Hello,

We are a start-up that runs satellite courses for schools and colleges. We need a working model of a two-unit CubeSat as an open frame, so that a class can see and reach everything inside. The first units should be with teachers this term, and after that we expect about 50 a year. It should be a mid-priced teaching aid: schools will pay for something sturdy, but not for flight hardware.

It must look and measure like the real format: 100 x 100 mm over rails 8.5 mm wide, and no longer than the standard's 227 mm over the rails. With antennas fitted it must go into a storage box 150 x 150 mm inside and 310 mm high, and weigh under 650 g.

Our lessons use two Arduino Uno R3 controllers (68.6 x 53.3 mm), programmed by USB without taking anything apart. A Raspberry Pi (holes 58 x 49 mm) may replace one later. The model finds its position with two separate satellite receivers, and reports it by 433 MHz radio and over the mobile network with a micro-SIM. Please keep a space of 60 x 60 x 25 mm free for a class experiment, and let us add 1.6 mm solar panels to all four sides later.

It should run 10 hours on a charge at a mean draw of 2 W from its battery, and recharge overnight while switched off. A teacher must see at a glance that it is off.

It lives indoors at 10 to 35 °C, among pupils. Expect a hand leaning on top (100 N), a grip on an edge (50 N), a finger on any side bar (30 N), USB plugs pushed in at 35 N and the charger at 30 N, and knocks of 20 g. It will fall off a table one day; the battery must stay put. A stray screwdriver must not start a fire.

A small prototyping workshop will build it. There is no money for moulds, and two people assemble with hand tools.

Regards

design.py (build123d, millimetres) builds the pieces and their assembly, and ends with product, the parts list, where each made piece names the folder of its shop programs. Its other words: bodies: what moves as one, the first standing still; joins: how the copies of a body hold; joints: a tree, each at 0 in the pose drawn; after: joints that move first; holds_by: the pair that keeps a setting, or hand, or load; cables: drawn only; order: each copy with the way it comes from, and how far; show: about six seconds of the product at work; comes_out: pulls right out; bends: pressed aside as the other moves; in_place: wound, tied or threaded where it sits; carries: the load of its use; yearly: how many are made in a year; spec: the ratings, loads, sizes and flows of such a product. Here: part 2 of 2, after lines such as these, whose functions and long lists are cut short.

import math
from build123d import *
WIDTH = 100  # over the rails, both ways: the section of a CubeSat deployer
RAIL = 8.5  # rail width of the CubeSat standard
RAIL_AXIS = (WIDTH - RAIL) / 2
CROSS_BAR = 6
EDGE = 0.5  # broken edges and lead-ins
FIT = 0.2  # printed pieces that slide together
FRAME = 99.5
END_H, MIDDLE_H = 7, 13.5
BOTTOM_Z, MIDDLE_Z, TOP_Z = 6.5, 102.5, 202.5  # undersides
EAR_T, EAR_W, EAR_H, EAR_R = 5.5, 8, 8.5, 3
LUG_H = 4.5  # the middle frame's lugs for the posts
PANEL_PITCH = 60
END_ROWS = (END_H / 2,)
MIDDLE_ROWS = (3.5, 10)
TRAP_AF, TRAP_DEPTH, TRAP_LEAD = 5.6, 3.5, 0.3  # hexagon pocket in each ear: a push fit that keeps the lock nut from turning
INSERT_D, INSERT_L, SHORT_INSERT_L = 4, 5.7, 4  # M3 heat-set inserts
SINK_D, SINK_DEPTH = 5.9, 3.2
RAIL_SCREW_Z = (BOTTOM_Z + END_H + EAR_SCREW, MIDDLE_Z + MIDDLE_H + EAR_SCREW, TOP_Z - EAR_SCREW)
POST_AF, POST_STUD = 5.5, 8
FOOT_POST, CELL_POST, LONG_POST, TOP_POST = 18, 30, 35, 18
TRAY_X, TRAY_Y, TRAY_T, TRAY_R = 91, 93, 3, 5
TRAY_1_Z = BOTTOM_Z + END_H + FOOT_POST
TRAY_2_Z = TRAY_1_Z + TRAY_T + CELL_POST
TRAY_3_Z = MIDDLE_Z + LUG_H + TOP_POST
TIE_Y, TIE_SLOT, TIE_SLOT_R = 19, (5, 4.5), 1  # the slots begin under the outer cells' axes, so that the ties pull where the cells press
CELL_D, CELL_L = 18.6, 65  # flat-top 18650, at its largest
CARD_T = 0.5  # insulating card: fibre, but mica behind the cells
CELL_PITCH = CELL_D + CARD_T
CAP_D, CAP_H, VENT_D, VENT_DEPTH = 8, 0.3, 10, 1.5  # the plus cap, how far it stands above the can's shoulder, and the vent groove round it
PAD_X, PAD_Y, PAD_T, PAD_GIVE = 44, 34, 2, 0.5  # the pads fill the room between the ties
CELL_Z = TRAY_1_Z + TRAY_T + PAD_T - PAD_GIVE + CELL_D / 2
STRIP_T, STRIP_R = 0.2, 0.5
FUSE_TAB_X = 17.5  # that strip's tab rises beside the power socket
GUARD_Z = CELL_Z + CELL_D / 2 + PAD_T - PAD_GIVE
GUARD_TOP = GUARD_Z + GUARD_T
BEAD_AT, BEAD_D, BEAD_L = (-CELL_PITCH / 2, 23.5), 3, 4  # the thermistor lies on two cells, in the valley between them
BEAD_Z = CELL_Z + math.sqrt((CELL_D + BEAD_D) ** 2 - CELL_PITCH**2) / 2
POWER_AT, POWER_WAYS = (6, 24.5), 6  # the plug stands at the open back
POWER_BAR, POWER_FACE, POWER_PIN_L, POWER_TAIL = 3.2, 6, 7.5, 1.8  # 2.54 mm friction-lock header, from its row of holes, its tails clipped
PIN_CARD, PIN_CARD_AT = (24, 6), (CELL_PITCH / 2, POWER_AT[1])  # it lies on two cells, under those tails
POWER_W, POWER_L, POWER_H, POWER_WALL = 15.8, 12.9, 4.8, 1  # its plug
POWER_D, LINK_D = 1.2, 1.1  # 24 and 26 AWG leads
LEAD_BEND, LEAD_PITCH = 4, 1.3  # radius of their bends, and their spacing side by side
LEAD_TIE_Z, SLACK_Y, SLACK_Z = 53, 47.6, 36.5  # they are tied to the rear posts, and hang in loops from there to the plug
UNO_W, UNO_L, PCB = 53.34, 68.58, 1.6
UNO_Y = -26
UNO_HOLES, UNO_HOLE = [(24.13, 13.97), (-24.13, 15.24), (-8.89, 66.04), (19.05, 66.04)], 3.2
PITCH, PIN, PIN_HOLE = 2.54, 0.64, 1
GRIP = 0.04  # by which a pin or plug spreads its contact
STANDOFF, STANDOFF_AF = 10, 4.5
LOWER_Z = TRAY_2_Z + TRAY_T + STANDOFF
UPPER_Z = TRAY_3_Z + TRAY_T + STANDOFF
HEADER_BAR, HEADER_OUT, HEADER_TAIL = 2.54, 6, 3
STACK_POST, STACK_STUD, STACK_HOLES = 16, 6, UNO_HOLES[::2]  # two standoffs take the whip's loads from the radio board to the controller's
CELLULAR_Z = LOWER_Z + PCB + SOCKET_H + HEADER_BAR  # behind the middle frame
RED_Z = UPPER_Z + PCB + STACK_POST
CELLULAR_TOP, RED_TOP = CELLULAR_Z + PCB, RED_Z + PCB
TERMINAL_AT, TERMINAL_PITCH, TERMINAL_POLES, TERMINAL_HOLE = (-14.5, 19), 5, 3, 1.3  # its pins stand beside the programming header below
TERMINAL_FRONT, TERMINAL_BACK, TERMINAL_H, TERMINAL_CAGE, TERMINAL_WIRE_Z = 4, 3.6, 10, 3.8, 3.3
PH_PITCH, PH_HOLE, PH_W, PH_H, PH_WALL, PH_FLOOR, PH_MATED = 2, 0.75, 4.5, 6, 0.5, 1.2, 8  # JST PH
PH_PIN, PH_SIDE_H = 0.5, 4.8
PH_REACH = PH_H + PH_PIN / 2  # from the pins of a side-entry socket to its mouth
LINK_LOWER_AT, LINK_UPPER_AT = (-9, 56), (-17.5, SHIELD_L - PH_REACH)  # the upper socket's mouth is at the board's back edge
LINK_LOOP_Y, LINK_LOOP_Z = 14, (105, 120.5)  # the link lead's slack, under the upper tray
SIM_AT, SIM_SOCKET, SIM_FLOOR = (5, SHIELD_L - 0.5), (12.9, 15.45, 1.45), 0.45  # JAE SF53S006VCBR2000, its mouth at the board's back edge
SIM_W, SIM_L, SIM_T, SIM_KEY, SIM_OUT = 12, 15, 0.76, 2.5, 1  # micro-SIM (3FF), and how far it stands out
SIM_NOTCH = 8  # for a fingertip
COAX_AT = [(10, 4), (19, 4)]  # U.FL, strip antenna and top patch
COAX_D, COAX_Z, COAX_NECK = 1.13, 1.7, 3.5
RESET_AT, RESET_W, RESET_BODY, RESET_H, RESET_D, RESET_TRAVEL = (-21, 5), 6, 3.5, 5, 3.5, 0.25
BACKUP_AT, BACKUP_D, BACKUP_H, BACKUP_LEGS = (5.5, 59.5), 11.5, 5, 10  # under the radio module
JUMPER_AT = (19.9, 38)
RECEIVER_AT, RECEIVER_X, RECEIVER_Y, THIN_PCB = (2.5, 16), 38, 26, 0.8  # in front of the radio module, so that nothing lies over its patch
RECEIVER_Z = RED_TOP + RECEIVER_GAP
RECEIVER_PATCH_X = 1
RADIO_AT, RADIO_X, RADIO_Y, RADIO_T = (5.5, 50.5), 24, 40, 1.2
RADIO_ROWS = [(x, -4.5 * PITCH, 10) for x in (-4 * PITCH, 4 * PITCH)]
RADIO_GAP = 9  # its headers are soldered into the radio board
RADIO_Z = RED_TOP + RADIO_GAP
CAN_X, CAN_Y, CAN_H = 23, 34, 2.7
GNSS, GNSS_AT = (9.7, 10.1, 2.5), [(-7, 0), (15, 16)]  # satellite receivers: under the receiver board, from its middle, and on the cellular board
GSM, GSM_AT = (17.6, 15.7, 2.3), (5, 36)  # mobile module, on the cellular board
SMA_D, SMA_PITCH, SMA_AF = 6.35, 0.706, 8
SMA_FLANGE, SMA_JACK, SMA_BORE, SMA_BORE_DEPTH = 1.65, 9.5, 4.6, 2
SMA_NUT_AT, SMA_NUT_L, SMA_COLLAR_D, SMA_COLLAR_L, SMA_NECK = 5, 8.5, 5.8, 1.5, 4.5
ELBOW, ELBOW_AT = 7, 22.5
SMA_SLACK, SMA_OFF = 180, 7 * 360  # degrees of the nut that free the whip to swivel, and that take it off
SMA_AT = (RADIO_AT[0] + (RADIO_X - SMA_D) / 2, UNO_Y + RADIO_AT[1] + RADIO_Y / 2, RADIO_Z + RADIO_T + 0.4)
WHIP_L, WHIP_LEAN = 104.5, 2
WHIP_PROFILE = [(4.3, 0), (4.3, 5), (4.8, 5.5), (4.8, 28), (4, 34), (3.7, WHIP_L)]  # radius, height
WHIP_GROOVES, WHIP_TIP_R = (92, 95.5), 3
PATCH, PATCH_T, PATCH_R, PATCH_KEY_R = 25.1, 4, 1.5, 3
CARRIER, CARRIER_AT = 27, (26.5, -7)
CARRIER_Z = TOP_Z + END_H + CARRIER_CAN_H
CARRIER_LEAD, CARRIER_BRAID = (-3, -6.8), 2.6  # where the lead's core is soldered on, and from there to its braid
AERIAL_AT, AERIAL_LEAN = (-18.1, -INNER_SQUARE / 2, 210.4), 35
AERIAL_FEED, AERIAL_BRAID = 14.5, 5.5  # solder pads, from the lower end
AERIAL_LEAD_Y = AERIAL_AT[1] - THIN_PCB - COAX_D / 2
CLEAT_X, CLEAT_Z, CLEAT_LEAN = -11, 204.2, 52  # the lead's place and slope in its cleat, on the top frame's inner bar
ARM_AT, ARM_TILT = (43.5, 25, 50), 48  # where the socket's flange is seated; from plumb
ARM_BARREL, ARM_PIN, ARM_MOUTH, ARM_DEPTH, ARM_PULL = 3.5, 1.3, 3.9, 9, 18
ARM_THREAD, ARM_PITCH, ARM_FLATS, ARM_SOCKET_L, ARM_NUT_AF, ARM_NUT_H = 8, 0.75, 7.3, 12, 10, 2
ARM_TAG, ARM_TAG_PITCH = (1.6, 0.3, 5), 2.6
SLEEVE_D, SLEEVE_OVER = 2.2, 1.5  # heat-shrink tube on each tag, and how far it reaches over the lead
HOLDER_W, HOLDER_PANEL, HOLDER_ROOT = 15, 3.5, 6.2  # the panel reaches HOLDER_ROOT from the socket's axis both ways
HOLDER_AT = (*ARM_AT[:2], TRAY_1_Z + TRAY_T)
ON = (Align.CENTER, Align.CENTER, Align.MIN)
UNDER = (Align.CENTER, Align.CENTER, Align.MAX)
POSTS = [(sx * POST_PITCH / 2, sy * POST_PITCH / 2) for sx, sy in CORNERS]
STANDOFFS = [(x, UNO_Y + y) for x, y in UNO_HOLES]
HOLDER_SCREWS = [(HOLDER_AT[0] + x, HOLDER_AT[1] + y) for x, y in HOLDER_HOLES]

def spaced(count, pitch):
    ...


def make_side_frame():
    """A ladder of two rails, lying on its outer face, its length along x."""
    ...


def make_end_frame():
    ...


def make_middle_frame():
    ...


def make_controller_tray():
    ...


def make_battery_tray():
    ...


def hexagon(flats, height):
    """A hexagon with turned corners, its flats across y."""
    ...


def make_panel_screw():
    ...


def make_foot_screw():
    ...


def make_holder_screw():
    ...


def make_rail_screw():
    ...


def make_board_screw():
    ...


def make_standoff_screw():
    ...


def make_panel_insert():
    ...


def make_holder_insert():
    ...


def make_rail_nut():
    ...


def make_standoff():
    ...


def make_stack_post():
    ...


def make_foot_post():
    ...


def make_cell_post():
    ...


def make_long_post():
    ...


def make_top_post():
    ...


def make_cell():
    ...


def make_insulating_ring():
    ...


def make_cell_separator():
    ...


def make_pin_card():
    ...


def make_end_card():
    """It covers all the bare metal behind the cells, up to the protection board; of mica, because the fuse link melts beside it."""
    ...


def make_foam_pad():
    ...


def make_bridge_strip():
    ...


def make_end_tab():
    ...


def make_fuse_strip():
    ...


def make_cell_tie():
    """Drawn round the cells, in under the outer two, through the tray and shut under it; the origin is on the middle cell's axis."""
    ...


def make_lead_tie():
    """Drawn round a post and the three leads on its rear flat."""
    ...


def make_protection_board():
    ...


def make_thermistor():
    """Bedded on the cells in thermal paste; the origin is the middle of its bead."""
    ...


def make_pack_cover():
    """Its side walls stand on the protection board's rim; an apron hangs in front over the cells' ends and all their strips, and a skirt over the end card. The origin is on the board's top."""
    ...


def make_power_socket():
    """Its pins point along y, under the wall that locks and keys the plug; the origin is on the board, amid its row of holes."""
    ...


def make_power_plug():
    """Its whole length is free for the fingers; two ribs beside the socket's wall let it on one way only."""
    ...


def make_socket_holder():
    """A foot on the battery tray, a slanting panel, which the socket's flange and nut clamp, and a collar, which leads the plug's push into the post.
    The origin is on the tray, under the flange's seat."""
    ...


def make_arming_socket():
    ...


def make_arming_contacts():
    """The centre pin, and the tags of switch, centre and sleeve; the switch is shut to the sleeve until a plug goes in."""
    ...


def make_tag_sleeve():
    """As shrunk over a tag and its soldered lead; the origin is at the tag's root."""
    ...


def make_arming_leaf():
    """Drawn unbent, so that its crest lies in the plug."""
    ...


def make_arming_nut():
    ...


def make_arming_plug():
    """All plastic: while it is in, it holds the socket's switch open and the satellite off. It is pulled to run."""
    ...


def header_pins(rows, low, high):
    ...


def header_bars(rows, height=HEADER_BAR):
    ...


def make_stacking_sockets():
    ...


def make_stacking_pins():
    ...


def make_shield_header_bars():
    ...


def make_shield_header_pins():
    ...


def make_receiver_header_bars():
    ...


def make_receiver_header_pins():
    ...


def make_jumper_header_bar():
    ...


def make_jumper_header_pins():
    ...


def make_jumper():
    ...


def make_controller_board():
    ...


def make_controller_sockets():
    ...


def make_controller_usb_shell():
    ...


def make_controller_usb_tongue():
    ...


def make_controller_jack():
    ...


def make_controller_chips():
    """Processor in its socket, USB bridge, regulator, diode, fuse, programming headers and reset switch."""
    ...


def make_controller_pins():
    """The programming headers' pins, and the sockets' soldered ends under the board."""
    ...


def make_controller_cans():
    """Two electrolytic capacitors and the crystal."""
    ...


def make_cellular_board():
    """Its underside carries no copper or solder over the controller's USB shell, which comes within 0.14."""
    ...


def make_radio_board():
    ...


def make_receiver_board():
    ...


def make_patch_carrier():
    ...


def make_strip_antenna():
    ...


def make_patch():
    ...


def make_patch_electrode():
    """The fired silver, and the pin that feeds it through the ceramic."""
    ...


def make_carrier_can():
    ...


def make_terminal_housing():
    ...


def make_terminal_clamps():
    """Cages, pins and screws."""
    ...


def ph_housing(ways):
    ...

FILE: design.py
def ph_plug(ways):
    length = (ways + 1) * PH_PITCH
    with BuildPart() as plug:
        with Locations((0, 0, PH_FLOOR)):
            Box(length - 2 * PH_WALL + GRIP, PH_W - 2 * PH_WALL + GRIP, PH_MATED - PH_FLOOR, align=ON)
            Box(PH_PITCH, PH_W / 2, PH_MATED - PH_FLOOR, align=(Align.CENTER, Align.MIN, Align.MIN))  # key
        with Locations((0, 0, PH_MATED)):
            Box(length, PH_W, 1, align=UNDER)
            with GridLocations(PH_PITCH, 0, ways, 1):
                Box(1.4, 1.6, 1, align=UNDER, mode=Mode.SUBTRACT)
    return plug.part


def make_link_socket():
    with BuildPart() as socket:
        add(ph_housing(4))
        with GridLocations(PH_PITCH, 0, 4, 1):
            Box(PH_PIN, PH_PIN, HEADER_TAIL, align=UNDER)
    return socket.part


PH_SIDE = Pos(0, PH_H - PH_REACH, PH_SIDE_H - PH_W / 2) * Rot(90, 0, 0)  # the floor of a side-entry socket, from its pins


def make_edge_socket():
    """Side entry: the origin is on the board, amid its holes, and the mouth looks along -y."""
    with BuildPart() as socket:
        with Locations(PH_SIDE):
            add(ph_housing(4))
        with Locations((0, -PH_REACH)):
            Box(5 * PH_PITCH, PH_H, PH_SIDE_H - PH_W, align=(Align.CENTER, Align.MIN, Align.MIN))
        with Locations((0, 0, -HEADER_TAIL)), GridLocations(PH_PITCH, 0, 4, 1):
            Box(PH_PIN, PH_PIN, HEADER_TAIL + PH_SIDE.position.Z, align=ON)
    return socket.part


def make_link_plug():
    return ph_plug(4)


def make_sim_socket():
    """The origin is on the board, under its mouth, which looks along y."""
    inward = (Align.CENTER, Align.MAX, Align.MIN)
    with BuildPart() as socket:
        Box(*SIM_SOCKET, align=inward)
        with Locations((0, 0, SIM_FLOOR + GRIP / 2)):
            Box(SIM_W - GRIP, SIM_L - SIM_OUT, SIM_T - GRIP, align=inward, mode=Mode.SUBTRACT)
            Cylinder(SIM_NOTCH / 2, SIM_SOCKET[2], align=ON, mode=Mode.SUBTRACT)
        with Locations((0, 0, SIM_FLOOR - FIT)):
            Box(SIM_W + 2 * FIT, EDGE, SIM_SOCKET[2], align=inward, mode=Mode.SUBTRACT)  # lead-in
    return socket.part


def make_sim_card():
    with BuildPart() as card:
        with BuildSketch(Plane.XY.offset(SIM_FLOOR)) as plan:
            with Locations((0, SIM_OUT)):
                Rectangle(SIM_W, SIM_L, align=(Align.CENTER, Align.MAX))
            chamfer(plan.vertices().sort_by(Axis((0, 0, 0), (1, -1, 0)))[-1], SIM_KEY)  # contacts down, the cut corner goes in first
            fillet(plan.vertices(), 0.8)
        extrude(amount=SIM_T)
    return card.part


def make_coax_socket():
    with BuildPart() as socket:
        Box(2.6, 2.6, 0.35, align=ON)
        Cylinder(1, 1.25, align=ON)
    return socket.part


def make_coax_plug():
    with BuildPart() as plug:
        with Locations((0, 0, 0.4)):
            Cylinder(1.4, 2.1, align=ON)
        with Locations((0, 0, COAX_Z)):
            Box(1.6, COAX_NECK, 1.5, align=(Align.CENTER, Align.MAX, Align.CENTER))
        Cylinder(1, 1.25, align=ON, mode=Mode.SUBTRACT)
    return plug.part


def make_reset_switch():
    with BuildPart() as body:
        Box(RESET_W, RESET_W, RESET_BODY, align=ON)
        with GridLocations(8, 4.5, 2, 2):
            Box(2, 0.7, 0.3, align=ON)
        with Locations((0, 0, RESET_BODY)):
            with GridLocations(4.5, 4.5, 2, 2):
                Cylinder(0.4, 0.2, align=ON)
            Cylinder(RESET_D / 2 + 0.05, 1.3, align=UNDER, mode=Mode.SUBTRACT)
    return body.part


def make_reset_button():
    with BuildPart() as button:
        with Locations((0, 0, RESET_H)):
            Cylinder(RESET_D / 2, RESET_H - RESET_BODY + 1.3 - RESET_TRAVEL, align=UNDER)
        chamfer(button.edges().group_by(Axis.Z)[-1], 0.15)
    return button.part


def make_backup_capacitor():
    with BuildPart() as coin:
        Cylinder(BACKUP_D / 2, BACKUP_H, align=ON)
        fillet(coin.edges().filter_by(GeomType.CIRCLE), 0.4)
        with GridLocations(0, BACKUP_LEGS, 1, 2):
            Box(0.8, 0.2, HEADER_TAIL, align=UNDER)
    return coin.part


def make_satellite_receiver():
    with BuildPart() as module:
        Box(*GNSS, align=ON)
    return module.part


def make_mobile_module():
    with BuildPart() as module:
        Box(*GSM, align=ON)
    return module.part


# Radio module and whip, as sold

def make_radio_module():
    with BuildPart() as board:
        Box(RADIO_X, RADIO_Y, RADIO_T, align=ON)
    return board.part


def make_radio_can():
    with BuildPart() as can:
        Box(CAN_X, CAN_Y, CAN_H, align=ON)
        fillet(can.edges().filter_by(Axis.Z) + can.edges().group_by(Axis.Z)[-1], 0.5)
    return can.part


def make_radio_header_bars():
    return header_bars(RADIO_ROWS, RADIO_GAP)


def make_radio_header_pins():
    return header_pins(RADIO_ROWS, -HEADER_TAIL, RADIO_GAP)


def make_radio_jack():
    """Its axis is z, from the board's edge; the board's top lies at y = 0.4."""
    with BuildPart() as jack:
        Box(SMA_D, SMA_D, SMA_FLANGE, align=ON)
        Cylinder(SMA_D / 2 - 0.5, SMA_JACK, align=ON)
        with Locations((0, 0, SMA_JACK)):
            Cylinder(SMA_D / 2, SMA_JACK - SMA_FLANGE - 1, align=UNDER)
            Cylinder(SMA_BORE / 2, SMA_BORE_DEPTH, align=UNDER, mode=Mode.SUBTRACT)
        with Locations((0, 0.4 + RADIO_T / 2)), GridLocations(SMA_D - 1, RADIO_T + 1, 2, 2):
            Box(1, 1, 2.8, align=UNDER)
    return jack.part


def make_coupling_nut():
    with BuildPart() as nut:
        with Locations((0, 0, SMA_NUT_AT)):
            Cylinder(SMA_AF / 2 - 0.1, SMA_NUT_L, align=ON)
            with Locations((0, 0, 2.5)):
                add(hexagon(SMA_AF, SMA_NUT_L - 3))
        Cylinder(SMA_D / 2, SMA_JACK + SMA_COLLAR_L, align=ON, mode=Mode.SUBTRACT)
        Cylinder(SMA_BORE / 2, ELBOW_AT, align=ON, mode=Mode.SUBTRACT)
    return nut.part


def make_whip_elbow():
    """The nut presses its collar against the jack."""
    with BuildPart() as elbow:
        with Locations((0, 0, ELBOW_AT)):
            Box(ELBOW, ELBOW, ELBOW)
            chamfer(elbow.edges(), 0.3)
            Cylinder(SMA_NECK / 2, ELBOW_AT - SMA_JACK + SMA_BORE_DEPTH - 0.1, align=UNDER)
            Cylinder(ELBOW / 2 - 0.3, ELBOW_AT - SMA_NUT_AT - SMA_NUT_L - 1.5, align=UNDER)
        with Locations((0, 0, SMA_JACK)):
            Cylinder(SMA_COLLAR_D / 2, SMA_COLLAR_L, align=ON)
    return elbow.part


def make_whip():
    with BuildPart() as whip:
        with BuildSketch(Plane.XZ) as profile:
            Polygon((0, 0), *WHIP_PROFILE, (0, WHIP_L), align=None)
            fillet(profile.vertices().group_by(Axis.Y)[-1].sort_by(Axis.X)[-1], WHIP_TIP_R)
            with Locations(*[(WHIP_PROFILE[-1][0] + 0.2, z) for z in WHIP_GROOVES]):
                Circle(0.6, mode=Mode.SUBTRACT)
        revolve(axis=Axis.Z)
    return whip.part


# Places

def facing(at, way, x_dir=(1, 0, 0)):
    """A place whose z points this way."""
    return Plane(at, x_dir, way).location


def on_board(at, z):
    return Pos(at[0], UNO_Y + at[1], z)


PANEL_Z = [BOTTOM_Z + END_ROWS[0], *(MIDDLE_Z + z for z in MIDDLE_ROWS), TOP_Z + END_ROWS[0]]
PANEL_PLACES = [Rot(0, 0, turn) * facing((FRAME / 2, y, z), (1, 0, 0), (0, 1, 0)) for z in PANEL_Z for turn in (0, 90, 180, 270) for y in spaced(2, PANEL_PITCH)]
RAIL_PLACES = [facing((sx * (WIDTH / 2 - SINK_DEPTH), sy * RAIL_AXIS, z), (sx, 0, 0), (0, 1, 0)) for sx in (-1, 1) for z in RAIL_SCREW_Z for sy in (-1, 1)]
CELL_PLACES = [facing((k * CELL_PITCH, -way * CELL_L / 2, CELL_Z), (0, way, 0)) for k, way in ((-1, -1), (0, 1), (1, -1))]
UNO_PLACES = [on_board((0, 0), z) for z in (LOWER_Z, UPPER_Z)]
EDGE_SOCKET_PLACE = on_board(LINK_UPPER_AT, RED_Z) * Rot(180, 0, 0)
LINK_PLACES = [on_board(LINK_LOWER_AT, CELLULAR_TOP), EDGE_SOCKET_PLACE * PH_SIDE]
REAR_POSTS = POSTS[1::2]
POWER_PLACE = Pos(*POWER_AT, GUARD_TOP)
TERMINAL_PLACE = on_board(TERMINAL_AT, CELLULAR_TOP) * Rot(0, 0, -90)
PATCH_PLACES = [on_board(RECEIVER_AT, RECEIVER_Z + THIN_PCB) * Pos(RECEIVER_PATCH_X, 0), Pos(*CARRIER_AT, CARRIER_Z + THIN_PCB)]
SMA_PLACE = facing(SMA_AT, (0, 1, 0), (1, 0, 0))
WHIP_PLACE = Pos(SMA_AT) * Rot(0, -WHIP_LEAN, 0)
AERIAL_PLACE = Pos(AERIAL_AT) * Rot(0, AERIAL_LEAN, 0) * Rot(90, 0, 0)
ARM_PLACE = Pos(ARM_AT) * Rot(0, 180 - ARM_TILT, 0)
FLIP = Rot(180, 0, 0)
GNSS_PLACES = [on_board(RECEIVER_AT, RECEIVER_Z) * Pos(*GNSS_AT[0]) * FLIP, on_board(GNSS_AT[1], CELLULAR_TOP)]
BOARD_SCREW_PLACES = [*(on_board(at, LOWER_Z + PCB) for at in UNO_HOLES), *(on_board(at, UPPER_Z + PCB) for at in UNO_HOLES[1::2]), *(on_board(at, RED_TOP) for at in STACK_HOLES)]

if __name__ == "__main__":
    side, end_frame, tray = make_side_frame(), make_end_frame(), make_controller_tray()
    panel_screw, rail_screw, foot_screw, panel_insert, rail_nut = make_panel_screw(), make_rail_screw(), make_foot_screw(), make_panel_insert(), make_rail_nut()
    foot_post, cell_post, long_post, top_post = make_foot_post(), make_cell_post(), make_long_post(), make_top_post()
    standoff, board_screw, standoff_screw = make_standoff(), make_board_screw(), make_standoff_screw()
    cell, ring, pad, end_tab, tie = make_cell(), make_insulating_ring(), make_foam_pad(), make_end_tab(), make_cell_tie()
    strip_face = -CELL_L / 2 - STRIP_T
    assembly = Compound(children=[
        *[Rot(0, 0, turn) * facing((WIDTH / 2, 0, 0), (-1, 0, 0), (0, 0, 1)) * side for turn in (180, 0)],  # Side frame
        Pos(0, 0, BOTTOM_Z) * end_frame,  # End frame-1
        Pos(0, 0, TOP_Z + END_H) * FLIP * end_frame,  # End frame-2
        Pos(0, 0, MIDDLE_Z) * make_middle_frame(),  # Middle frame-1
        *[place * panel_screw for place in PANEL_PLACES],  # Panel screw
        *[place * panel_insert for place in PANEL_PLACES],  # Panel insert
        *[place * rail_screw for place in RAIL_PLACES],  # Rail screw
        *[place * Pos(0, 0, SINK_DEPTH - RAIL - EAR_T + TRAP_DEPTH) * FLIP * Rot(0, 0, 90) * rail_nut for place in RAIL_PLACES],  # Rail nut
        *[Pos(x, y, BOTTOM_Z) * FLIP * foot_screw for x, y in POSTS],  # Foot screw
        *[Pos(x, y, BOTTOM_Z + END_H) * foot_post for x, y in POSTS],  # Foot post
        *[Pos(x, y, TRAY_1_Z + TRAY_T) * cell_post for x, y in POSTS],  # Cell post
        *[Pos(x, y, TRAY_2_Z + TRAY_T) * long_post for x, y in POSTS],  # Long post
        *[Pos(x, y, MIDDLE_Z + LUG_H) * top_post for x, y in POSTS],  # Top post
        *[Pos(x, y, TRAY_3_Z + TRAY_T) * panel_screw for x, y in POSTS],  # Tray screw
        Pos(0, 0, TRAY_1_Z) * make_battery_tray(),  # Battery tray-1
        *[Pos(0, 0, z) * tray for z in (TRAY_2_Z, TRAY_3_Z)],  # Controller tray
        *[place * cell for place in CELL_PLACES],  # Cell
        *[place * Pos(0, 0, CELL_L - CAP_H) * ring for place in CELL_PLACES],  # Insulating ring
        *[facing((x - CARD_T / 2, 0, CELL_Z), (1, 0, 0), (0, 1, 0)) * make_cell_separator() for x in spaced(2, CELL_PITCH)],  # Cell separator
        facing((0, -strip_face, CELL_Z), (0, 1, 0), (-1, 0, 0)) * make_end_card(),  # End card-1
        Pos(*PIN_CARD_AT, CELL_Z + CELL_D / 2) * make_pin_card(),  # Pin card-1
        *[Pos(0, 0, z) * pad for z in (TRAY_1_Z + TRAY_T, GUARD_Z - PAD_T)],  # Foam pad
        facing((-CELL_PITCH / 2, strip_face, CELL_Z), (0, 1, 0), (-1, 0, 0)) * make_bridge_strip(),  # Bridge strip-1
        facing((FUSE_TAB_X, -strip_face, CELL_Z), (0, -1, 0)) * make_fuse_strip(),  # Fuse strip-1
        *[Rot(0, 0, turn) * facing((CELL_PITCH / 2, strip_face, CELL_Z), (0, 1, 0), (-1, 0, 0)) * end_tab for turn in (0, 180)],  # End tab
        *[Pos(0, y, CELL_Z) * tie for y in (-TIE_Y, TIE_Y)],  # Cell tie
        *[Pos(x, y, LEAD_TIE_Z) * make_lead_tie() for x, y in REAR_POSTS],  # Lead tie
        Pos(0, 0, GUARD_Z) * make_protection_board(),  # Protection board-1
        Pos(*BEAD_AT, BEAD_Z) * make_thermistor(),  # Thermistor-1
        Pos(0, 0, GUARD_TOP) * make_pack_cover(),  # Pack cover-1
        POWER_PLACE * make_power_socket(),  # Power socket-1
        POWER_PLACE * make_power_plug(),  # Power plug-1
        Pos(HOLDER_AT) * make_socket_holder(),  # Socket holder-1
        *[Pos(x, y, HOLDER_AT[2]) * FLIP * make_holder_insert() for x, y in HOLDER_SCREWS],  # Holder insert
        *[Pos(x, y, TRAY_1_Z) * FLIP * make_holder_screw() for x, y in HOLDER_SCREWS],  # Holder screw
        ARM_PLACE * make_arming_socket(),  # Arming socket-1
        ARM_PLACE * make_arming_contacts(),  # Arming contacts-1
        *[ARM_PLACE * Pos(0, y, -ARM_SOCKET_L) * make_tag_sleeve() for y in spaced(3, ARM_TAG_PITCH)],  # Tag sleeve
        ARM_PLACE * make_arming_leaf(),  # Arming leaf-1
        ARM_PLACE * Pos(0, 0, -HOLDER_PANEL - ARM_NUT_H) * Rot(0, 0, 90) * make_arming_nut(),  # Arming nut-1
        ARM_PLACE * make_arming_plug(),  # Arming plug-1
        *[Pos(x, y, z - STANDOFF) * standoff for z in (LOWER_Z, UPPER_Z) for x, y in STANDOFFS],  # Standoff
        *[Pos(x, y, z) * FLIP * standoff_screw for z in (TRAY_2_Z, TRAY_3_Z) for x, y in STANDOFFS],  # Standoff screw
        *[place * board_screw for place in BOARD_SCREW_PLACES],  # Board screw
        *[on_board(at, RED_Z) * FLIP * make_stack_post() for at in STACK_HOLES],  # Stack post
        *[place * make_controller_board() for place in UNO_PLACES],  # Controller board
        *[place * Pos(0, 0, PCB) * make_controller_sockets() for place in UNO_PLACES],  # Controller sockets
        *[place * Pos(0, 0, PCB) * make_controller_usb_shell() for place in UNO_PLACES],  # Controller USB shell
        *[place * Pos(0, 0, PCB) * make_controller_usb_tongue() for place in UNO_PLACES],  # Controller USB tongue
        *[place * Pos(0, 0, PCB) * make_controller_jack() for place in UNO_PLACES],  # Controller jack
        *[place * Pos(0, 0, PCB) * make_controller_chips() for place in UNO_PLACES],  # Controller chips
        *[place * Pos(0, 0, PCB) * make_controller_cans() for place in UNO_PLACES],  # Controller cans
        *[place * Pos(0, 0, PCB) * make_controller_pins() for place in UNO_PLACES],  # Controller pins
        on_board((0, 0), CELLULAR_Z) * make_cellular_board(),  # Cellular board-1
        on_board((0, 0), CELLULAR_Z - HEADER_BAR) * make_shield_header_bars(),  # Shield header bars-1
        on_board((0, 0), CELLULAR_Z - HEADER_BAR) * make_shield_header_pins(),  # Shield header pins-1
        TERMINAL_PLACE * make_terminal_housing(),  # Terminal housing-1
        TERMINAL_PLACE * make_terminal_clamps(),  # Terminal clamps-1
        on_board(SIM_AT, CELLULAR_TOP) * make_sim_socket(),  # SIM socket-1
        on_board(SIM_AT, CELLULAR_TOP) * make_sim_card(),  # SIM card-1
        LINK_PLACES[0] * make_link_socket(),  # Link socket-1
        EDGE_SOCKET_PLACE * make_edge_socket(),  # Edge socket-1
        *[place * make_link_plug() for place in LINK_PLACES],  # Link plug
        *[on_board(at, CELLULAR_TOP) * make_coax_socket() for at in COAX_AT],  # Coax socket
        *[on_board(at, CELLULAR_TOP) * make_coax_plug() for at in COAX_AT],  # Coax plug
        *[place * make_satellite_receiver() for place in GNSS_PLACES],  # Satellite receiver
        on_board(GSM_AT, CELLULAR_TOP) * make_mobile_module(),  # Mobile module-1
        on_board((0, 0), RED_Z) * make_radio_board(),  # Radio board-1
        on_board((0, 0), RED_TOP) * make_stacking_sockets(),  # Stacking sockets-1
        on_board((0, 0), RED_TOP) * make_stacking_pins(),  # Stacking pins-1
        on_board(RESET_AT, RED_TOP) * make_reset_switch(),  # Reset switch-1
        on_board(RESET_AT, RED_TOP) * make_reset_button(),  # Reset button-1
        on_board(BACKUP_AT, RED_TOP) * make_backup_capacitor(),  # Backup capacitor-1
        on_board(JUMPER_AT, RED_TOP) * make_jumper_header_bar(),  # Jumper header bar-1
        on_board(JUMPER_AT, RED_TOP) * make_jumper_header_pins(),  # Jumper header pins-1
        on_board(JUMPER_AT, RED_TOP + HEADER_BAR) * make_jumper(),  # Jumper-1
        on_board(RECEIVER_AT, RED_TOP) * make_receiver_header_bars(),  # Receiver header bars-1
        on_board(RECEIVER_AT, RED_TOP) * make_receiver_header_pins(),  # Receiver header pins-1
        on_board(RECEIVER_AT, RECEIVER_Z) * make_receiver_board(),  # Receiver board-1
        *[place * make_patch() for place in PATCH_PLACES],  # Patch
        *[place * Pos(0, 0, PATCH_T) * make_patch_electrode() for place in PATCH_PLACES],  # Patch electrode
        Pos(*CARRIER_AT, CARRIER_Z) * make_patch_carrier(),  # Patch carrier-1
        Pos(*CARRIER_AT, CARRIER_Z) * make_carrier_can(),  # Carrier can-1
        AERIAL_PLACE * make_strip_antenna(),  # Strip antenna-1
        on_board(RADIO_AT, RADIO_Z) * make_radio_module(),  # Radio module-1
        on_board(RADIO_AT, RADIO_Z + RADIO_T) * make_radio_can(),  # Radio can-1
        on_board(RADIO_AT, RED_TOP) * make_radio_header_bars(),  # Radio header bars-1
        on_board(RADIO_AT, RED_TOP) * make_radio_header_pins(),  # Radio header pins-1
        SMA_PLACE * make_radio_jack(),  # Radio jack-1
        SMA_PLACE * make_coupling_nut(),  # Coupling nut-1
        SMA_PLACE * Rot(0, 0, -WHIP_LEAN) * make_whip_elbow(),  # Whip elbow-1
        WHIP_PLACE * Pos(0, ELBOW_AT, ELBOW / 2) * make_whip(),  # Whip-1
    ])


def copies(name, *numbers):
    return [f"{name}-{n}" for n in numbers]


def made(folder, material, finish, **more):
    return {"folder": folder, "material": material, "finish": finish, **more}


def bought(name, material, finish, grams, **more):
    return {"bought": name, "material": material, "finish": finish, "grams": grams, **more}


def thread(male, d, pitch, low, high):
    return {"male": male, "d": d, "pitch": pitch, "from": [0, 0, low], "to": [0, 0, high]}


def bought_post(length, d=3, pitch=0.5, flats=POST_AF, stud=POST_STUD):
    threads = [thread(False, d, pitch, 0, stud), thread(True, d, pitch, length, length + stud)]
    return bought(f"male-female hexagon standoff M{d} x {length} + {stud}, {flats} across flats, {ANODISED}", "aluminium", "#18181a aluminium", round(0.0023 * flats**2 * length, 1), threads=threads)


def point(place, *at):
    return list((place * Pos(*at)).position)


def way_of(place, *way):
    return list((place * Pos(*way)).position - place.position)


def lead(d, finish, run):
    """run: the wire's points, each with its way."""
    return {"d": d, "finish": finish, "through": [["frame", list(spot), list(way.normalized())] for spot, way in run]}


def curved(first, last, *points):
    """A free run through these points, which leaves the first and reaches the last along the given ways."""
    spots = [Vector(p) for p in points]
    ways = [Vector(first), *((b - a).normalized() + (c - b).normalized() for a, b, c in zip(spots, spots[1:], spots[2:])), Vector(last)]
    return list(zip(spots, ways))


def dressed(*corners):
    """A run that is straight between these corners, and bent round each."""
    spots = [Vector(corner) for corner in corners]
    ways = [(b - a).normalized() for a, b in zip(spots, spots[1:])]
    run = [(spots[0], ways[0])]
    for corner, before, after in zip(spots[1:], ways, ways[1:]):
        angle = before.get_angle(after)
        reach, steps = LEAD_BEND * math.tan(math.radians(angle / 2)), math.ceil(angle / 32)
        arc = Edge.make_tangent_arc(corner - before * reach, before, corner + after * reach)
        run += [(arc @ (k / steps), arc % (k / steps)) for k in range(steps + 1)]
    return run + [(spots[-1], ways[-1])]


def into_terminal(pole):
    """The straight end of a lead; pole 0 is plus, 1 is minus and 2 the pack's temperature."""
    return [point(TERMINAL_PLACE, spaced(TERMINAL_POLES, TERMINAL_PITCH)[pole], y, TERMINAL_WIRE_Z) for y in (-2 * TERMINAL_FRONT, 0)]


def slack_loop(way, post, ring):
    """The corners of a lead from the power plug, down behind the pack and up through the tie on a rear post; ring 0 is the outermost of its three.
    Ways 0 to 2 are temperature, minus and plus for the cellular board, and 3 to 5 the arming socket's sleeve, centre and switch."""
    x, y, z = point(POWER_PLACE, spaced(POWER_WAYS, PITCH)[way], POWER_FACE + POWER_L - 1, POWER_H / 2)
    tied = (post[0] + math.copysign(POWER_D, post[0]) * (1 - ring), post[1] + (POST_AF + POWER_D) / 2)
    low = SLACK_Z + ring * LEAD_PITCH
    return [(x, y, z), (x, SLACK_Y, z), (x, SLACK_Y, low), (tied[0], SLACK_Y, low), (*tied, LEAD_TIE_Z - LEAD_BEND)]

def pale_lead(k):
    """One of the three leads that rise in the trays' notch and loop beside the front left rail to the terminal block."""
    *slack, (x, y, z) = slack_loop(k, REAR_POSTS[0], 2 - k)
    notch, high = -42 - k * LEAD_PITCH, 61.3 - k * LEAD_PITCH
    behind = dressed(*slack, (x, y, z), (x, y, high), (notch, y, high), (notch, 20, high))
    loop = [(-38 - 1.6 * k, -5 + 2 * k, 62), (-40, -18.5 + 2.2 * k, 68 + 0.4 * k), (-42, -28.5 + k, 75.5 + 2 * k), (-42, -38.5 + 3 * k, 88 + k), (-39.5, -43 + 2.2 * k, 97), (-31.5, -42 + 1.5 * k, 100), (-24.5 - 1.8 * k, -33, 99.5)]
    entry, cage = into_terminal(2 - k)
    return lead(POWER_D, "#dcd8cc plastic", behind[:-1] + curved(FRONT, RIGHT, behind[-1][0], *loop, (entry[0] - 5 - 1.9 * k, entry[1] - 6, 96.5), entry, cage))


def arming_lead(k):
    """One of the three leads that go on from the right tie, round the post and over the pack's cover, each to its own tag."""
    *slack, (x, y, z) = slack_loop(3 + k, REAR_POSTS[1], k)
    tag, knee = (point(ARM_PLACE, 0, spaced(3, ARM_TAG_PITCH)[k], -ARM_SOCKET_L - ARM_TAG[2] - past) for past in (0, 2 * SLEEVE_OVER))
    left, rear = 20.3 + k * LEAD_PITCH, y + (2 - k) * LEAD_PITCH + FIT
    return lead(POWER_D, "black plastic", dressed(*slack, (x, y, z), (x, y, LEAD_TIE_Z + 3), (x, rear, knee[2]), (left, rear, knee[2]), (left, *knee[1:]), knee, tag))


def link_lead(across):
    """One of the four wires that loop under the upper tray, and rise behind it to the radio board's edge."""
    lower, upper = (point(place, across, 0, PH_MATED) for place in LINK_PLACES)
    low, high = LINK_LOOP_Z
    return lead(LINK_D, "black plastic", dressed(
        lower, (*lower[:2], low), (lower[0], LINK_LOOP_Y, low), (upper[0], LINK_LOOP_Y, high), (upper[0], SLACK_Y, high), (upper[0], SLACK_Y, upper[2]), upper))


def put(names, way=(0, 0, 1), travel=20):
    return {"put": names, "from": list(way), "travel": travel}


def each(names, way=(0, 0, 1), travel=20):
    return [put([name], way, travel) for name in names]


def frame_steps(level, *rows):
    """The inserts of these rows are melted in from outside and take their screws; the lock nuts are pushed into the ears."""
    steps = []
    for first in (n for row in rows for n in range(8 * row, 8 * row + 8, 2)):
        steps += [put(copies(name, first + 1, first + 2), way_of(PANEL_PLACES[first], 0, 0, 1), 15) for name in ("Panel insert", "Panel screw")]
    return steps + [put(copies("Rail nut", first + 2 * level, first + 2 * level + 1), way, 10) for first, way in ((1, RIGHT), (7, LEFT))]


def controller(n):
    return [f"Controller {part}-{n}" for part in ("board", "sockets", "USB shell", "USB tongue", "jack", "chips", "cans", "pins")]


def controller_steps(n, *on_top):
    four = range(4 * n - 3, 4 * n + 1)
    return [put([f"Controller tray-{n}"]), put(copies("Standoff screw", *four), DOWN), put(copies("Standoff", *four)), put(controller(n)), put(list(on_top))]


UP, DOWN, FRONT, BACK, LEFT, RIGHT = (0, 0, 1), (0, 0, -1), (0, -1, 0), (0, 1, 0), (-1, 0, 0), (1, 0, 0)
FOUR = (1, 2, 3, 4)
ANODISED = "black anodised aluminium"
UNO = "Arduino Uno R3 controller, 7 to 12 V 0.5 W"
RADIO = "LoRa radio module 433 MHz, 3.3 V 0.4 W, shielded, with SMA jack"
WHIP = "whip antenna 433 MHz, 108 mm, right-angle SMA plug"
PATCH_UNIT = "ceramic GPS patch antenna 25 x 25 x 4, 1575.42 MHz, pin feed"
STACKING = "stacking header set for Uno R3, 2.54 mm pitch, 15 mm pins, 3 A"
SHIELD_HEADERS = "pin header set for Uno R3, 2.54 mm pitch, straight, 3 A"
RECEIVER_HEADERS = "board-to-board pin headers 1x4 and 1x3, 2.54 mm pitch, 3 mm stack height"
JUMPER_HEADER = "pin header 1x2, 2.54 mm pitch, straight"
TERMINAL = "screw terminal for boards, 3 ways, 5 mm pitch, 10 A"
RESET = "tactile switch 6 x 6 x 5, surface mount, 1.6 N"
ARMING = "DC barrel socket with switch, panel 3.5 x 1.35, M8, 16 V 2 A"
PATCH_BOARDS = [(1, "Receiver board-1"), (2, "Patch carrier-1")]
ARM_WAY = way_of(ARM_PLACE, 0, 0, 1)
ARM_BACK = way_of(ARM_PLACE, 0, 0, -1)
CLEAT_PLACE = Pos(CLEAT_X, AERIAL_LEAD_Y, CLEAT_Z) * Rot(0, CLEAT_LEAN, 0)
STRIPS = {"front": ["Bridge strip-1", "End tab-1"], "back": ["Fuse strip-1", "End tab-2"]}
INSERT_FRAMES = ["End frame-1", "Middle frame-1", "Middle frame-1", "End frame-2"]

product = {
    "name": "2U CubeSat prototype",
    "yearly": 50,
    "pieces": {
        "Side frame": made("side_frame", "PETG", "#141416 plastic"),
        "End frame": made("end_frame", "PETG", "#141416 plastic"),
        "Middle frame": made("middle_frame", "PETG", "#141416 plastic"),
        "Battery tray": made("battery_tray", "ABS", "#101012 plastic"),
        "Controller tray": made("controller_tray", "ABS", "#101012 plastic"),
        "Bridge strip": made("bridge_strip", "nickel silver", "nickel silver", flexible=True),
        "Fuse strip": made("fuse_strip", "nickel silver", "nickel silver", flexible=True),
        "End tab": made("end_tab", "nickel silver", "nickel silver", flexible=True),
        "Insulating ring": made("insulating_ring", "card", "#3f86d8 plastic"),
        "Cell separator": made("cell_separator", "card", "#1c2a24 plastic"),
        "End card": made("end_card", "mica", "#b8ad96 plastic"),
        "Pin card": made("pin_card", "card", "#1c2a24 plastic"),
        "Pack cover": made("pack_cover", "PETG", "#141416 plastic"),
        "Socket holder": made("socket_holder", "PETG", "#141416 plastic"),
        "Foam pad": made("foam_pad", "foam", "black foam"),
        "Protection board": made("protection_board", "FR4", "#15181c plastic"),
        "Cellular board": made("cellular_board", "FR4", "#0f5a2a plastic"),
        "Radio board": made("radio_board", "FR4", "#c41e24 plastic"),
        "Receiver board": made("receiver_board", "FR4", "#2a62a8 plastic"),
        "Patch carrier": made("patch_carrier", "FR4", "#e4e4e0 plastic"),
        "Strip antenna": made("strip_antenna", "FR4", "#0a7a34 plastic"),
        "Panel screw": {"bought": "ISO7045 M3x10", "finish": "stainless steel"},  # long enough for a 1.6 panel under the head
        "Tray screw": {"bought": "ISO7045 M3x10", "finish": "stainless steel"},
        "Foot screw": {"bought": "ISO7045 M3x12", "finish": "stainless steel"},
        "Holder screw": {"bought": "ISO7045 M3x8", "finish": "stainless steel"},
        "Rail screw": {"bought": "ISO4762 M3x12", "finish": "blackened steel"},
        "Board screw": {"bought": "ISO4762 M2.5x6", "finish": "blackened steel"},
        "Standoff screw": {"bought": "ISO4762 M2.5x8", "finish": "blackened steel"},
        "Panel insert": {"bought": f"INSERT M3x{INSERT_L}", "finish": "brass"},
        "Holder insert": {"bought": f"INSERT M3x{SHORT_INSERT_L}", "finish": "brass"},
        "Rail nut": {"bought": "ISO10511 M3", "finish": "stainless steel"},
        "Foot post": bought_post(FOOT_POST),
        "Cell post": bought_post(CELL_POST),
        "Long post": bought_post(LONG_POST),
        "Stack post": bought_post(STACK_POST, 2.5, 0.45, STANDOFF_AF, STACK_STUD),
        "Top post": bought(f"hexagon standoff M3 x {TOP_POST}, female-female, {POST_AF} across flats, {ANODISED}", "aluminium", "#18181a aluminium", 1, threads=[thread(False, 3, 0.5, 0, TOP_POST)]),
        "Standoff": bought(f"hexagon standoff M2.5 x {STANDOFF}, female-female, {STANDOFF_AF} across flats, {ANODISED}", "aluminium", "#18181a aluminium", 0.35, threads=[thread(False, 2.5, 0.45, 0, STANDOFF)]),
        "Cell": bought("lithium-ion cell 18650 (ICR18650-26), flat top, 3.7 V 2.6 Ah, with its own PTC and current interrupter", "steel", "#3f86d8 plastic", 45),  # can and insulating sleeve are drawn as one
        "Cell tie": bought("cable tie 2.5 x 200, nylon, 80 N", "pa66", "black plastic", 0.45, flexible=True),
        "Lead tie": bought("cable tie 2.5 x 100, nylon, 80 N", "pa66", "black plastic", 0.15, flexible=True),
        "Tag sleeve": bought("heat-shrink tube 3:1, 3 mm, adhesive-lined", "polyolefin", "black plastic", 0.02),
        "Thermistor": bought("NTC thermistor 10k, B 3435, epoxy bead with leads", "epoxy", "black plastic", 0.06),
        "Arming socket": bought(ARMING, "pa6", "black plastic", 0.8, threads=[thread(True, ARM_THREAD, ARM_PITCH, -ARM_SOCKET_L, 0)]),
        "Arming contacts": bought(ARMING, "brass", "nickel", 0.15),
        "Arming leaf": bought(ARMING, "phosphor bronze", "nickel", 0.04, flexible=True),
        "Arming nut": bought(ARMING, "steel", "blackened steel", 0.6, threads=[thread(False, ARM_THREAD, ARM_PITCH, 0, ARM_NUT_H)]),
        "Arming plug": bought("kill key for a 3.5 x 1.35 barrel socket, nylon", "pa66", "#d0101c plastic", 0.9),
        "Controller board": bought(UNO, "FR4", "#14346e paint", 11),
        "Controller sockets": bought(UNO, "pbt", "black plastic", 2.8),
        "Controller USB shell": bought(UNO, "steel", "nickel", 3.2),
        "Controller USB tongue": bought(UNO, "pbt", "white plastic", 0.3),
        "Controller jack": bought(UNO, "pbt", "black plastic", 1.4),
        "Controller chips": bought(UNO, "epoxy", "black plastic", 5),
        "Controller cans": bought(UNO, "aluminium", "aluminium", 1.3),
        "Controller pins": bought(UNO, "brass", "tin", 0.5),
        "Shield header bars": bought(SHIELD_HEADERS, "pbt", "black plastic", 0.8),
        "Shield header pins": bought(SHIELD_HEADERS, "brass", "tin", 1.3),
        "Stacking sockets": bought(STACKING, "pbt", "black plastic", 2.5),
        "Stacking pins": bought(STACKING, "brass", "tin", 1.7),
        "Receiver header bars": bought(RECEIVER_HEADERS, "pbt", "black plastic", 0.2),
        "Receiver header pins": bought(RECEIVER_HEADERS, "brass", "tin", 0.2),
        "Jumper header bar": bought(JUMPER_HEADER, "pbt", "black plastic", 0.05),
        "Jumper header pins": bought(JUMPER_HEADER, "brass", "tin", 0.08),
        "Jumper": bought("jumper link, 2.54 mm pitch, 3 A", "pbt", "#e2c832 plastic", 0.12),
        "Terminal housing": bought(TERMINAL, "pa66", "#17692c plastic", 0.8),
        "Terminal clamps": bought(TERMINAL, "brass", "tin", 1.9),
        "Power socket": bought("friction-lock header (Molex KK 254 type), 6 ways, right angle, 4 A", "pa66", "black plastic", 0.8),  # pins and body are drawn as one
        "Power plug": bought("crimp plug with keying ribs (Molex KK 254 type), 6 ways, 4 A", "pa66", "black plastic", 0.95),
        "SIM socket": bought("micro-SIM socket JAE SF53S006VCBR2000, push-pull, 6 contacts, surface mount", "lcp", "tin", 0.5),
        "SIM card": bought("micro-SIM card (3FF)", "ABS", "white plastic", 0.2),
        "Satellite receiver": bought("satellite receiver module u-blox MAX-M8Q, surface mount", "steel", "tin", 0.6),
        "Mobile module": bought("GSM module SIMCom SIM800C, surface mount", "steel", "tin", 1.3),
        "Link socket": bought("JST PH socket, 4 ways, upright, 2 A", "pa66", "white plastic", 0.25),
        "Edge socket": bought("JST PH socket, 4 ways, side entry (S4B-PH-K), 2 A", "pa66", "white plastic", 0.3),
        "Link plug": bought("JST PH plug, 4 ways, 2 A", "pa66", "white plastic", 0.25),
        "Coax socket": bought("U.FL coaxial socket, 50 ohm", "brass", "gold", 0.03),
        "Coax plug": bought("U.FL coaxial plug for 1.13 mm cable", "brass", "gold", 0.07),
        "Reset switch": bought(RESET, "pa6", "black plastic", 0.25),
        "Reset button": bought(RESET, "pom", "black plastic", 0.03),
        "Backup capacitor": bought("coin supercapacitor 0.22 F 5.5 V, horizontal", "steel", "#3a86b4 plastic", 1.5),
        "Patch": bought(PATCH_UNIT, "ceramic", "#e6cf86 paint", 9),
        "Patch electrode": bought(PATCH_UNIT, "silver", "#e3d9bd paint", 0.3),  # its pin is silvered brass
        "Carrier can": bought("RF shield can 25 x 25 x 2.6, tinplate", "steel", "tin", 1.4),
        "Radio module": bought(RADIO, "FR4", "#2c7a50 paint", 2.4),
        "Radio can": bought(RADIO, "steel", "tin", 3.5),
        "Radio header bars": bought(RADIO, "pbt", "black plastic", 1.6),
        "Radio header pins": bought(RADIO, "brass", "gold", 0.8),
        "Radio jack": bought(RADIO, "brass", "gold", 1.9, threads=[thread(True, SMA_D, SMA_PITCH, SMA_FLANGE + 1, SMA_JACK)]),
        "Coupling nut": bought(WHIP, "brass", "gold", 1.8, threads=[thread(False, SMA_D, SMA_PITCH, SMA_NUT_AT, SMA_JACK + SMA_COLLAR_L)]),
        "Whip elbow": bought(WHIP, "brass", "gold", 3),
        "Whip": bought(WHIP, "TPE", "black plastic", 6),
    },
    "bodies": {"frame": [], "whip": ["Whip elbow-1", "Whip-1"], "coupling nut": ["Coupling nut-1"], "arming plug": ["Arming plug-1"], "reset button": ["Reset button-1"]},
    "joins": [
        *[[f"Panel insert-{n + 1}", INSERT_FRAMES[n // 8], "press"] for n in range(len(PANEL_PLACES))],
        *[[insert, "Socket holder-1", "press"] for insert in copies("Holder insert", 1, 2)],
        *[[f"Cell separator-{n}", cell, "glue"] for n in (1, 2) for cell in copies("Cell", n, n + 1)],
        *[["Pin card-1", cell, "glue"] for cell in copies("Cell", 2, 3)],
        *[["End card-1", strip, "glue"] for strip in STRIPS["back"]],
        *[[f"Insulating ring-{n}", f"Cell-{n}", "glue"] for n in (1, 2, 3)],
        # spot welds: the cells are in series, from minus behind the first to plus in front of the third
        *[[strip, f"Cell-{n}", "weld"] for strip, n in (("End tab-2", 1), ("Bridge strip-1", 1), ("Bridge strip-1", 2), ("Fuse strip-1", 2), ("Fuse strip-1", 3), ("End tab-1", 3))],
        *[[strip, "Protection board-1", "solder"] for strip in STRIPS["front"] + STRIPS["back"]],
        *[[pad, stuck, "glue"] for pad, base in (("Foam pad-1", "Battery tray-1"), ("Foam pad-2", "Protection board-1")) for stuck in (base, *copies("Cell", 1, 2, 3))],  # adhesive on both faces
        *[[part, "Protection board-1", "solder"] for part in ("Power socket-1", "Thermistor-1")],
        ["Pack cover-1", "Protection board-1", "glue"],
        *[[tie, held, "tie"] for tie in copies("Cell tie", 1, 2) for held in ("Battery tray-1", "Cell-1", "Cell-3")],
        *[[f"Lead tie-{n}", f"Cell post-{2 * n}", "tie"] for n in (1, 2)],
        *[[sleeve, "Arming contacts-1", "glue"] for sleeve in copies("Tag sleeve", 1, 2, 3)],  # their lining
        *[[part, "Cellular board-1", "solder"] for part in ("Shield header pins-1", "Terminal clamps-1", "SIM socket-1", "Link socket-1", "Coax socket-1", "Coax socket-2", "Satellite receiver-2", "Mobile module-1")],
        *[[part, "Radio board-1", "solder"] for part in ("Stacking pins-1", "Reset switch-1", "Backup capacitor-1", "Jumper header pins-1", "Receiver header pins-1", "Radio header pins-1", "Edge socket-1")],
        ["Receiver header pins-1", "Receiver board-1", "solder"],
        ["Satellite receiver-1", "Receiver board-1", "solder"],
        *[[f"Patch-{n}", board, "glue"] for n, board in PATCH_BOARDS],  # adhesive ring
        *[[f"Patch electrode-{n}", board, "solder"] for n, board in PATCH_BOARDS],
        ["Carrier can-1", "Patch carrier-1", "solder"],
        ["Carrier can-1", "End frame-2", "glue"],  # double-sided tape
        # the strip antenna stands on its lead, which is wedged in the top frame's cleat, and has no join of its own
        ["Shield header pins-1", "Controller sockets-1", "press"],
        *[["Stacking pins-1", sockets, "press"] for sockets in ("Stacking sockets-1", "Controller sockets-2")],
        ["Jumper-1", "Jumper header pins-1", "press"],
        ["Power plug-1", "Power socket-1", "press"],
        ["SIM card-1", "SIM socket-1", "press"],
        ["Link plug-1", "Link socket-1", "press"],
        ["Link plug-2", "Edge socket-1", "press"],
        *[[f"Coax plug-{n}", f"Coax socket-{n}", "press"] for n in (1, 2)],
    ],
    "joints": [
        {"name": "coupling nut", "type": "screw", "on": "frame", "moves": "coupling nut", "at": list(SMA_AT), "axis": list(BACK), "pitch": SMA_PITCH, "range": [0, SMA_OFF], "comes_out": True},
        {"name": "whip", "type": "hinge", "on": "coupling nut", "moves": "whip", "at": point(SMA_PLACE, 0, 0, ELBOW_AT), "axis": list(BACK), "after": {"coupling nut": SMA_SLACK}, "holds_by": ["Coupling nut-1", "Whip elbow-1"]},  # captive in the nut, which clamps it to the jack
        {"name": "arming plug", "type": "slide", "on": "frame", "moves": "arming plug", "at": point(ARM_PLACE, 0, 0, 0), "axis": ARM_WAY, "range": [0, ARM_PULL], "comes_out": True, "holds_by": ["Arming plug-1", "Arming leaf-1"]},
        {"name": "reset", "type": "slide", "on": "frame", "moves": "reset button", "at": point(on_board(RESET_AT, RED_TOP), 0, 0, RESET_H), "axis": list(DOWN), "range": [0, RESET_TRAVEL]},
    ],
    "bends": [["Arming leaf-1", "Arming plug-1"]],
    # Pack rail, 11.1 V (12.6 full), fused at 2 A: protection board with its load switch, power plug, terminal block. The fuse strip lies between the cells themselves.
    #   The load switch is on only while the socket's switch is shut: the arming plug, or the plug of a 12.6 V 1 A charger (centre plus), cuts the rail.
    #   The charger feeds the pack through a diode. The protection board balances the cells, and lets them charge only from 0 to 45 C by the thermistor on them.
    #   The cells are bare and unheated: the rail is cut below -20 C, so this model is not for balloon flights.
    #   With the power plug out, its ties cut and its tape parted, the pack slides out in front.
    # 7.5 V, 0.25 A, from the cellular board's second converter: through a diode each to the lower controller (header) and the upper one (link lead), so no USB lead feeds back.
    # 5 V from each controller's regulator: 0.05 A below; above 0.1 A, and 0.2 A while the radio sends, when it loses 0.45 W. From it 3.3 V for radio and receiver, by their headers.
    # 4 V, 2 A in bursts, from the cellular board's first converter: GSM module, and 3.3 V, 0.05 A for its receiver and, up the lead, the top patch's amplifier.
    # Pale leads: pack plus, minus, and the pack's temperature for the lower controller. Link lead: supply, ground, serial both ways.
    # The two grey leads are coaxial: core and braid are drawn as one
    "cables": [
        lead(COAX_D, "#9c9ca0 plastic", curved(
            way_of(AERIAL_PLACE, 1, 0, 0), BACK, *(point(AERIAL_PLACE, x, 0, THIN_PCB + COAX_D / 2) for x in (-AERIAL_FEED, 2)), *(point(CLEAT_PLACE, x, 0, 0) for x in (-3, 0, 3)),
            (-3, -33, 194.5), (3.5, -35, 187), (9, -36, 174.5), (13.5, -36, 159), (17.5, -36, 145), (19, -36, 128), (17, -36, 111), (12, -34, 98), point(on_board(COAX_AT[0], CELLULAR_TOP), 0, -COAX_NECK, COAX_Z))),
        lead(COAX_D, "#9c9ca0 plastic", curved(
            FRONT, BACK, point(Pos(*CARRIER_AT, CARRIER_Z), *CARRIER_LEAD, -COAX_D / 2), (23.5, -22, CARRIER_Z - COAX_D / 2), (22, -31, 210.8), (19, -37, 205), (13, -38, 195),
            (12.5, -38, 186), (15, -38, 175), (17.5, -38, 162), (21, -38, 147.5), (24, -37, 129), (21, -36, 111), (19.5, -34, 98), point(on_board(COAX_AT[1], CELLULAR_TOP), 0, -COAX_NECK, COAX_Z))),
        *[pale_lead(k) for k in range(3)],
        *[arming_lead(k) for k in range(3)],
        *[link_lead(across) for across in spaced(4, PH_PITCH)],
    ],
    "order": [
        put(["End frame-1"]), *frame_steps(0, 0),
        put(copies("Foot screw", *FOUR), DOWN), put(copies("Foot post", *FOUR)),
        {"group": "pack", "steps": [
            put(["Cell-1"]), *each(["Cell separator-1", "Cell-2", "Cell separator-2", "Cell-3"], RIGHT), put(copies("Insulating ring", 1, 3), FRONT), put(["Insulating ring-2"], BACK), put(["Pin card-1"]),
            {"group": "protection", "steps": [
                put(["Protection board-1"]), put(["Power socket-1"]), put(["Thermistor-1"], DOWN), put(["Foam pad-2"], DOWN)]},
            # each strip is laid on its cells and welded; then the tabs are soldered, from minus upward
            put(["@protection"], UP, 25), put(STRIPS["back"], BACK), put(STRIPS["front"], FRONT), put(["End card-1"], BACK), put(["Pack cover-1"])]},
        {"group": "arming", "steps": [
            put(["Socket holder-1"]), put(copies("Holder insert", 1, 2), DOWN), put(["Arming socket-1", "Arming contacts-1", "Arming leaf-1"], ARM_WAY, 25), put(["Arming nut-1"], ARM_BACK),
            put(copies("Tag sleeve", 1, 2, 3), ARM_BACK, 10), put(["Arming plug-1"], ARM_WAY)]},
        {"group": "battery", "steps": [
            put(["Battery tray-1"]), put(["Foam pad-1"]), put(["@pack"], UP, 30), {"put": copies("Cell tie", 1, 2), "in_place": "tied"}, put(["@arming"], UP, 30), put(copies("Holder screw", 1, 2), DOWN)]},
        put(["@battery"], UP, 30), put(copies("Cell post", *FOUR), UP, 35), {"put": copies("Lead tie", 1, 2), "in_place": "tied"},
        {"group": "lower controller", "steps": controller_steps(1, *copies("Board screw", *FOUR))}, put(["@lower controller"], UP, 30),
        {"group": "cellular", "steps": [
            put(["Cellular board-1"]), put([*copies("Coax socket", 1, 2), "SIM socket-1", "Satellite receiver-2", "Mobile module-1"]), put(["Shield header bars-1", "Shield header pins-1"], DOWN),
            put(["Terminal housing-1", "Terminal clamps-1"]), put(["Link socket-1"])]},
        # the plugs go on, and the terminal block is wired, while the board lies open; the antennas are passed up on their leads through each level
        put(["@cellular"]), put(["Link plug-1", *copies("Coax plug", 1, 2)]), put(copies("Long post", *FOUR), UP, 40),
        {"group": "middle", "steps": [put(["Middle frame-1"]), *frame_steps(1, 1, 2)]}, put(["@middle"], UP, 30), put(copies("Top post", *FOUR), UP, 25),
        {"group": "upper controller", "steps": controller_steps(2, *copies("Board screw", 5, 6), *copies("Stack post", 1, 2))}, put(["@upper controller"], UP, 30), put(copies("Tray screw", *FOUR)),
        {"group": "radio", "steps": [
            put(["Radio board-1"]), put(["Reset switch-1", "Reset button-1"]), put(["Backup capacitor-1"]), put(["Stacking sockets-1", "Stacking pins-1"]),
            put(["Jumper header bar-1", "Jumper header pins-1"]), put(["Receiver header bars-1", "Receiver header pins-1"]), put(["Edge socket-1"], DOWN),
            {"group": "receiver", "steps": [put(["Receiver board-1"]), put(["Satellite receiver-1"], DOWN), put(["Patch-1", "Patch electrode-1"])]}, put(["@receiver"]), put(["Jumper-1"]),
            put([f"Radio {part}-1" for part in ("module", "can", "header bars", "header pins", "jack")])]},
        put(["@radio"], UP, 25), put(copies("Board screw", 7, 8)), put(["Link plug-2"], BACK, 12),
        put(["Side frame-1"], LEFT), put(copies("Rail screw", *FOUR), LEFT),
        {"group": "top", "steps": [put(["End frame-2"]), *frame_steps(2, 3)]}, put(["@top"], UP, 30), put(copies("Rail screw", 5, 6), LEFT),
        put(["Side frame-2"], RIGHT), put(copies("Rail screw", *range(7, 13)), RIGHT),
        {"group": "top patch", "steps": [put(["Patch carrier-1"]), put(["Patch-2", "Patch electrode-2"]), put(["Carrier can-1"], DOWN)]}, put(["@top patch"]),
        put(["Strip antenna-1"]),  # its lead is pressed into the cleat
        put(["Coupling nut-1", "Whip elbow-1", "Whip-1"], BACK), put(["SIM card-1"], BACK, 25),
        put(["Power plug-1"], BACK),
    ],
    "show": [
        {"move": {"coupling nut": SMA_SLACK, "whip": -SMA_SLACK}, "seconds": 0.5},
        *[{"move": {"whip": swing - SMA_SLACK}, "seconds": 1} for swing in (90, -90, 0)],
        {"move": {"coupling nut": 0, "whip": 0}, "seconds": 0.5}, {"move": {"arming plug": ARM_PULL}, "seconds": 0.8}, {"light": True, "seconds": 0.8},
        {"move": {"reset": RESET_TRAVEL}, "seconds": 0.3}, {"move": {"reset": 0}, "seconds": 0.3},
    ],
    "carries": [{"on": ["End frame-2"], "newtons": 100}],  # a hand leaning on the top
    "spec": {
        "size": [None, None, 276], "grams": 575, "volts": 11.1, "watts": 2, "run_hours": 10,
        "loads": [
            {"on": "Side frame-2", "newtons": 50, "way": list(LEFT), "at": [WIDTH / 2, -RAIL_AXIS, 160]},  # a grip on a rail
            {"on": "Side frame-1", "newtons": 30, "way": list(RIGHT), "at": [-WIDTH / 2, 0, TOP_Z - CROSS_BAR / 2]},  # a finger on a cross bar
            *[{"on": shell, "newtons": 35, "way": list(BACK)} for shell in copies("Controller USB shell", 1, 2)],  # a USB plug going in
            {"on": "Arming socket-1", "newtons": 30, "way": ARM_BACK},  # the arming plug or the charger's going in
            {"on": "Battery tray-1", "newtons": 30},  # the pack in a knock of 20 g
        ],
    },
}
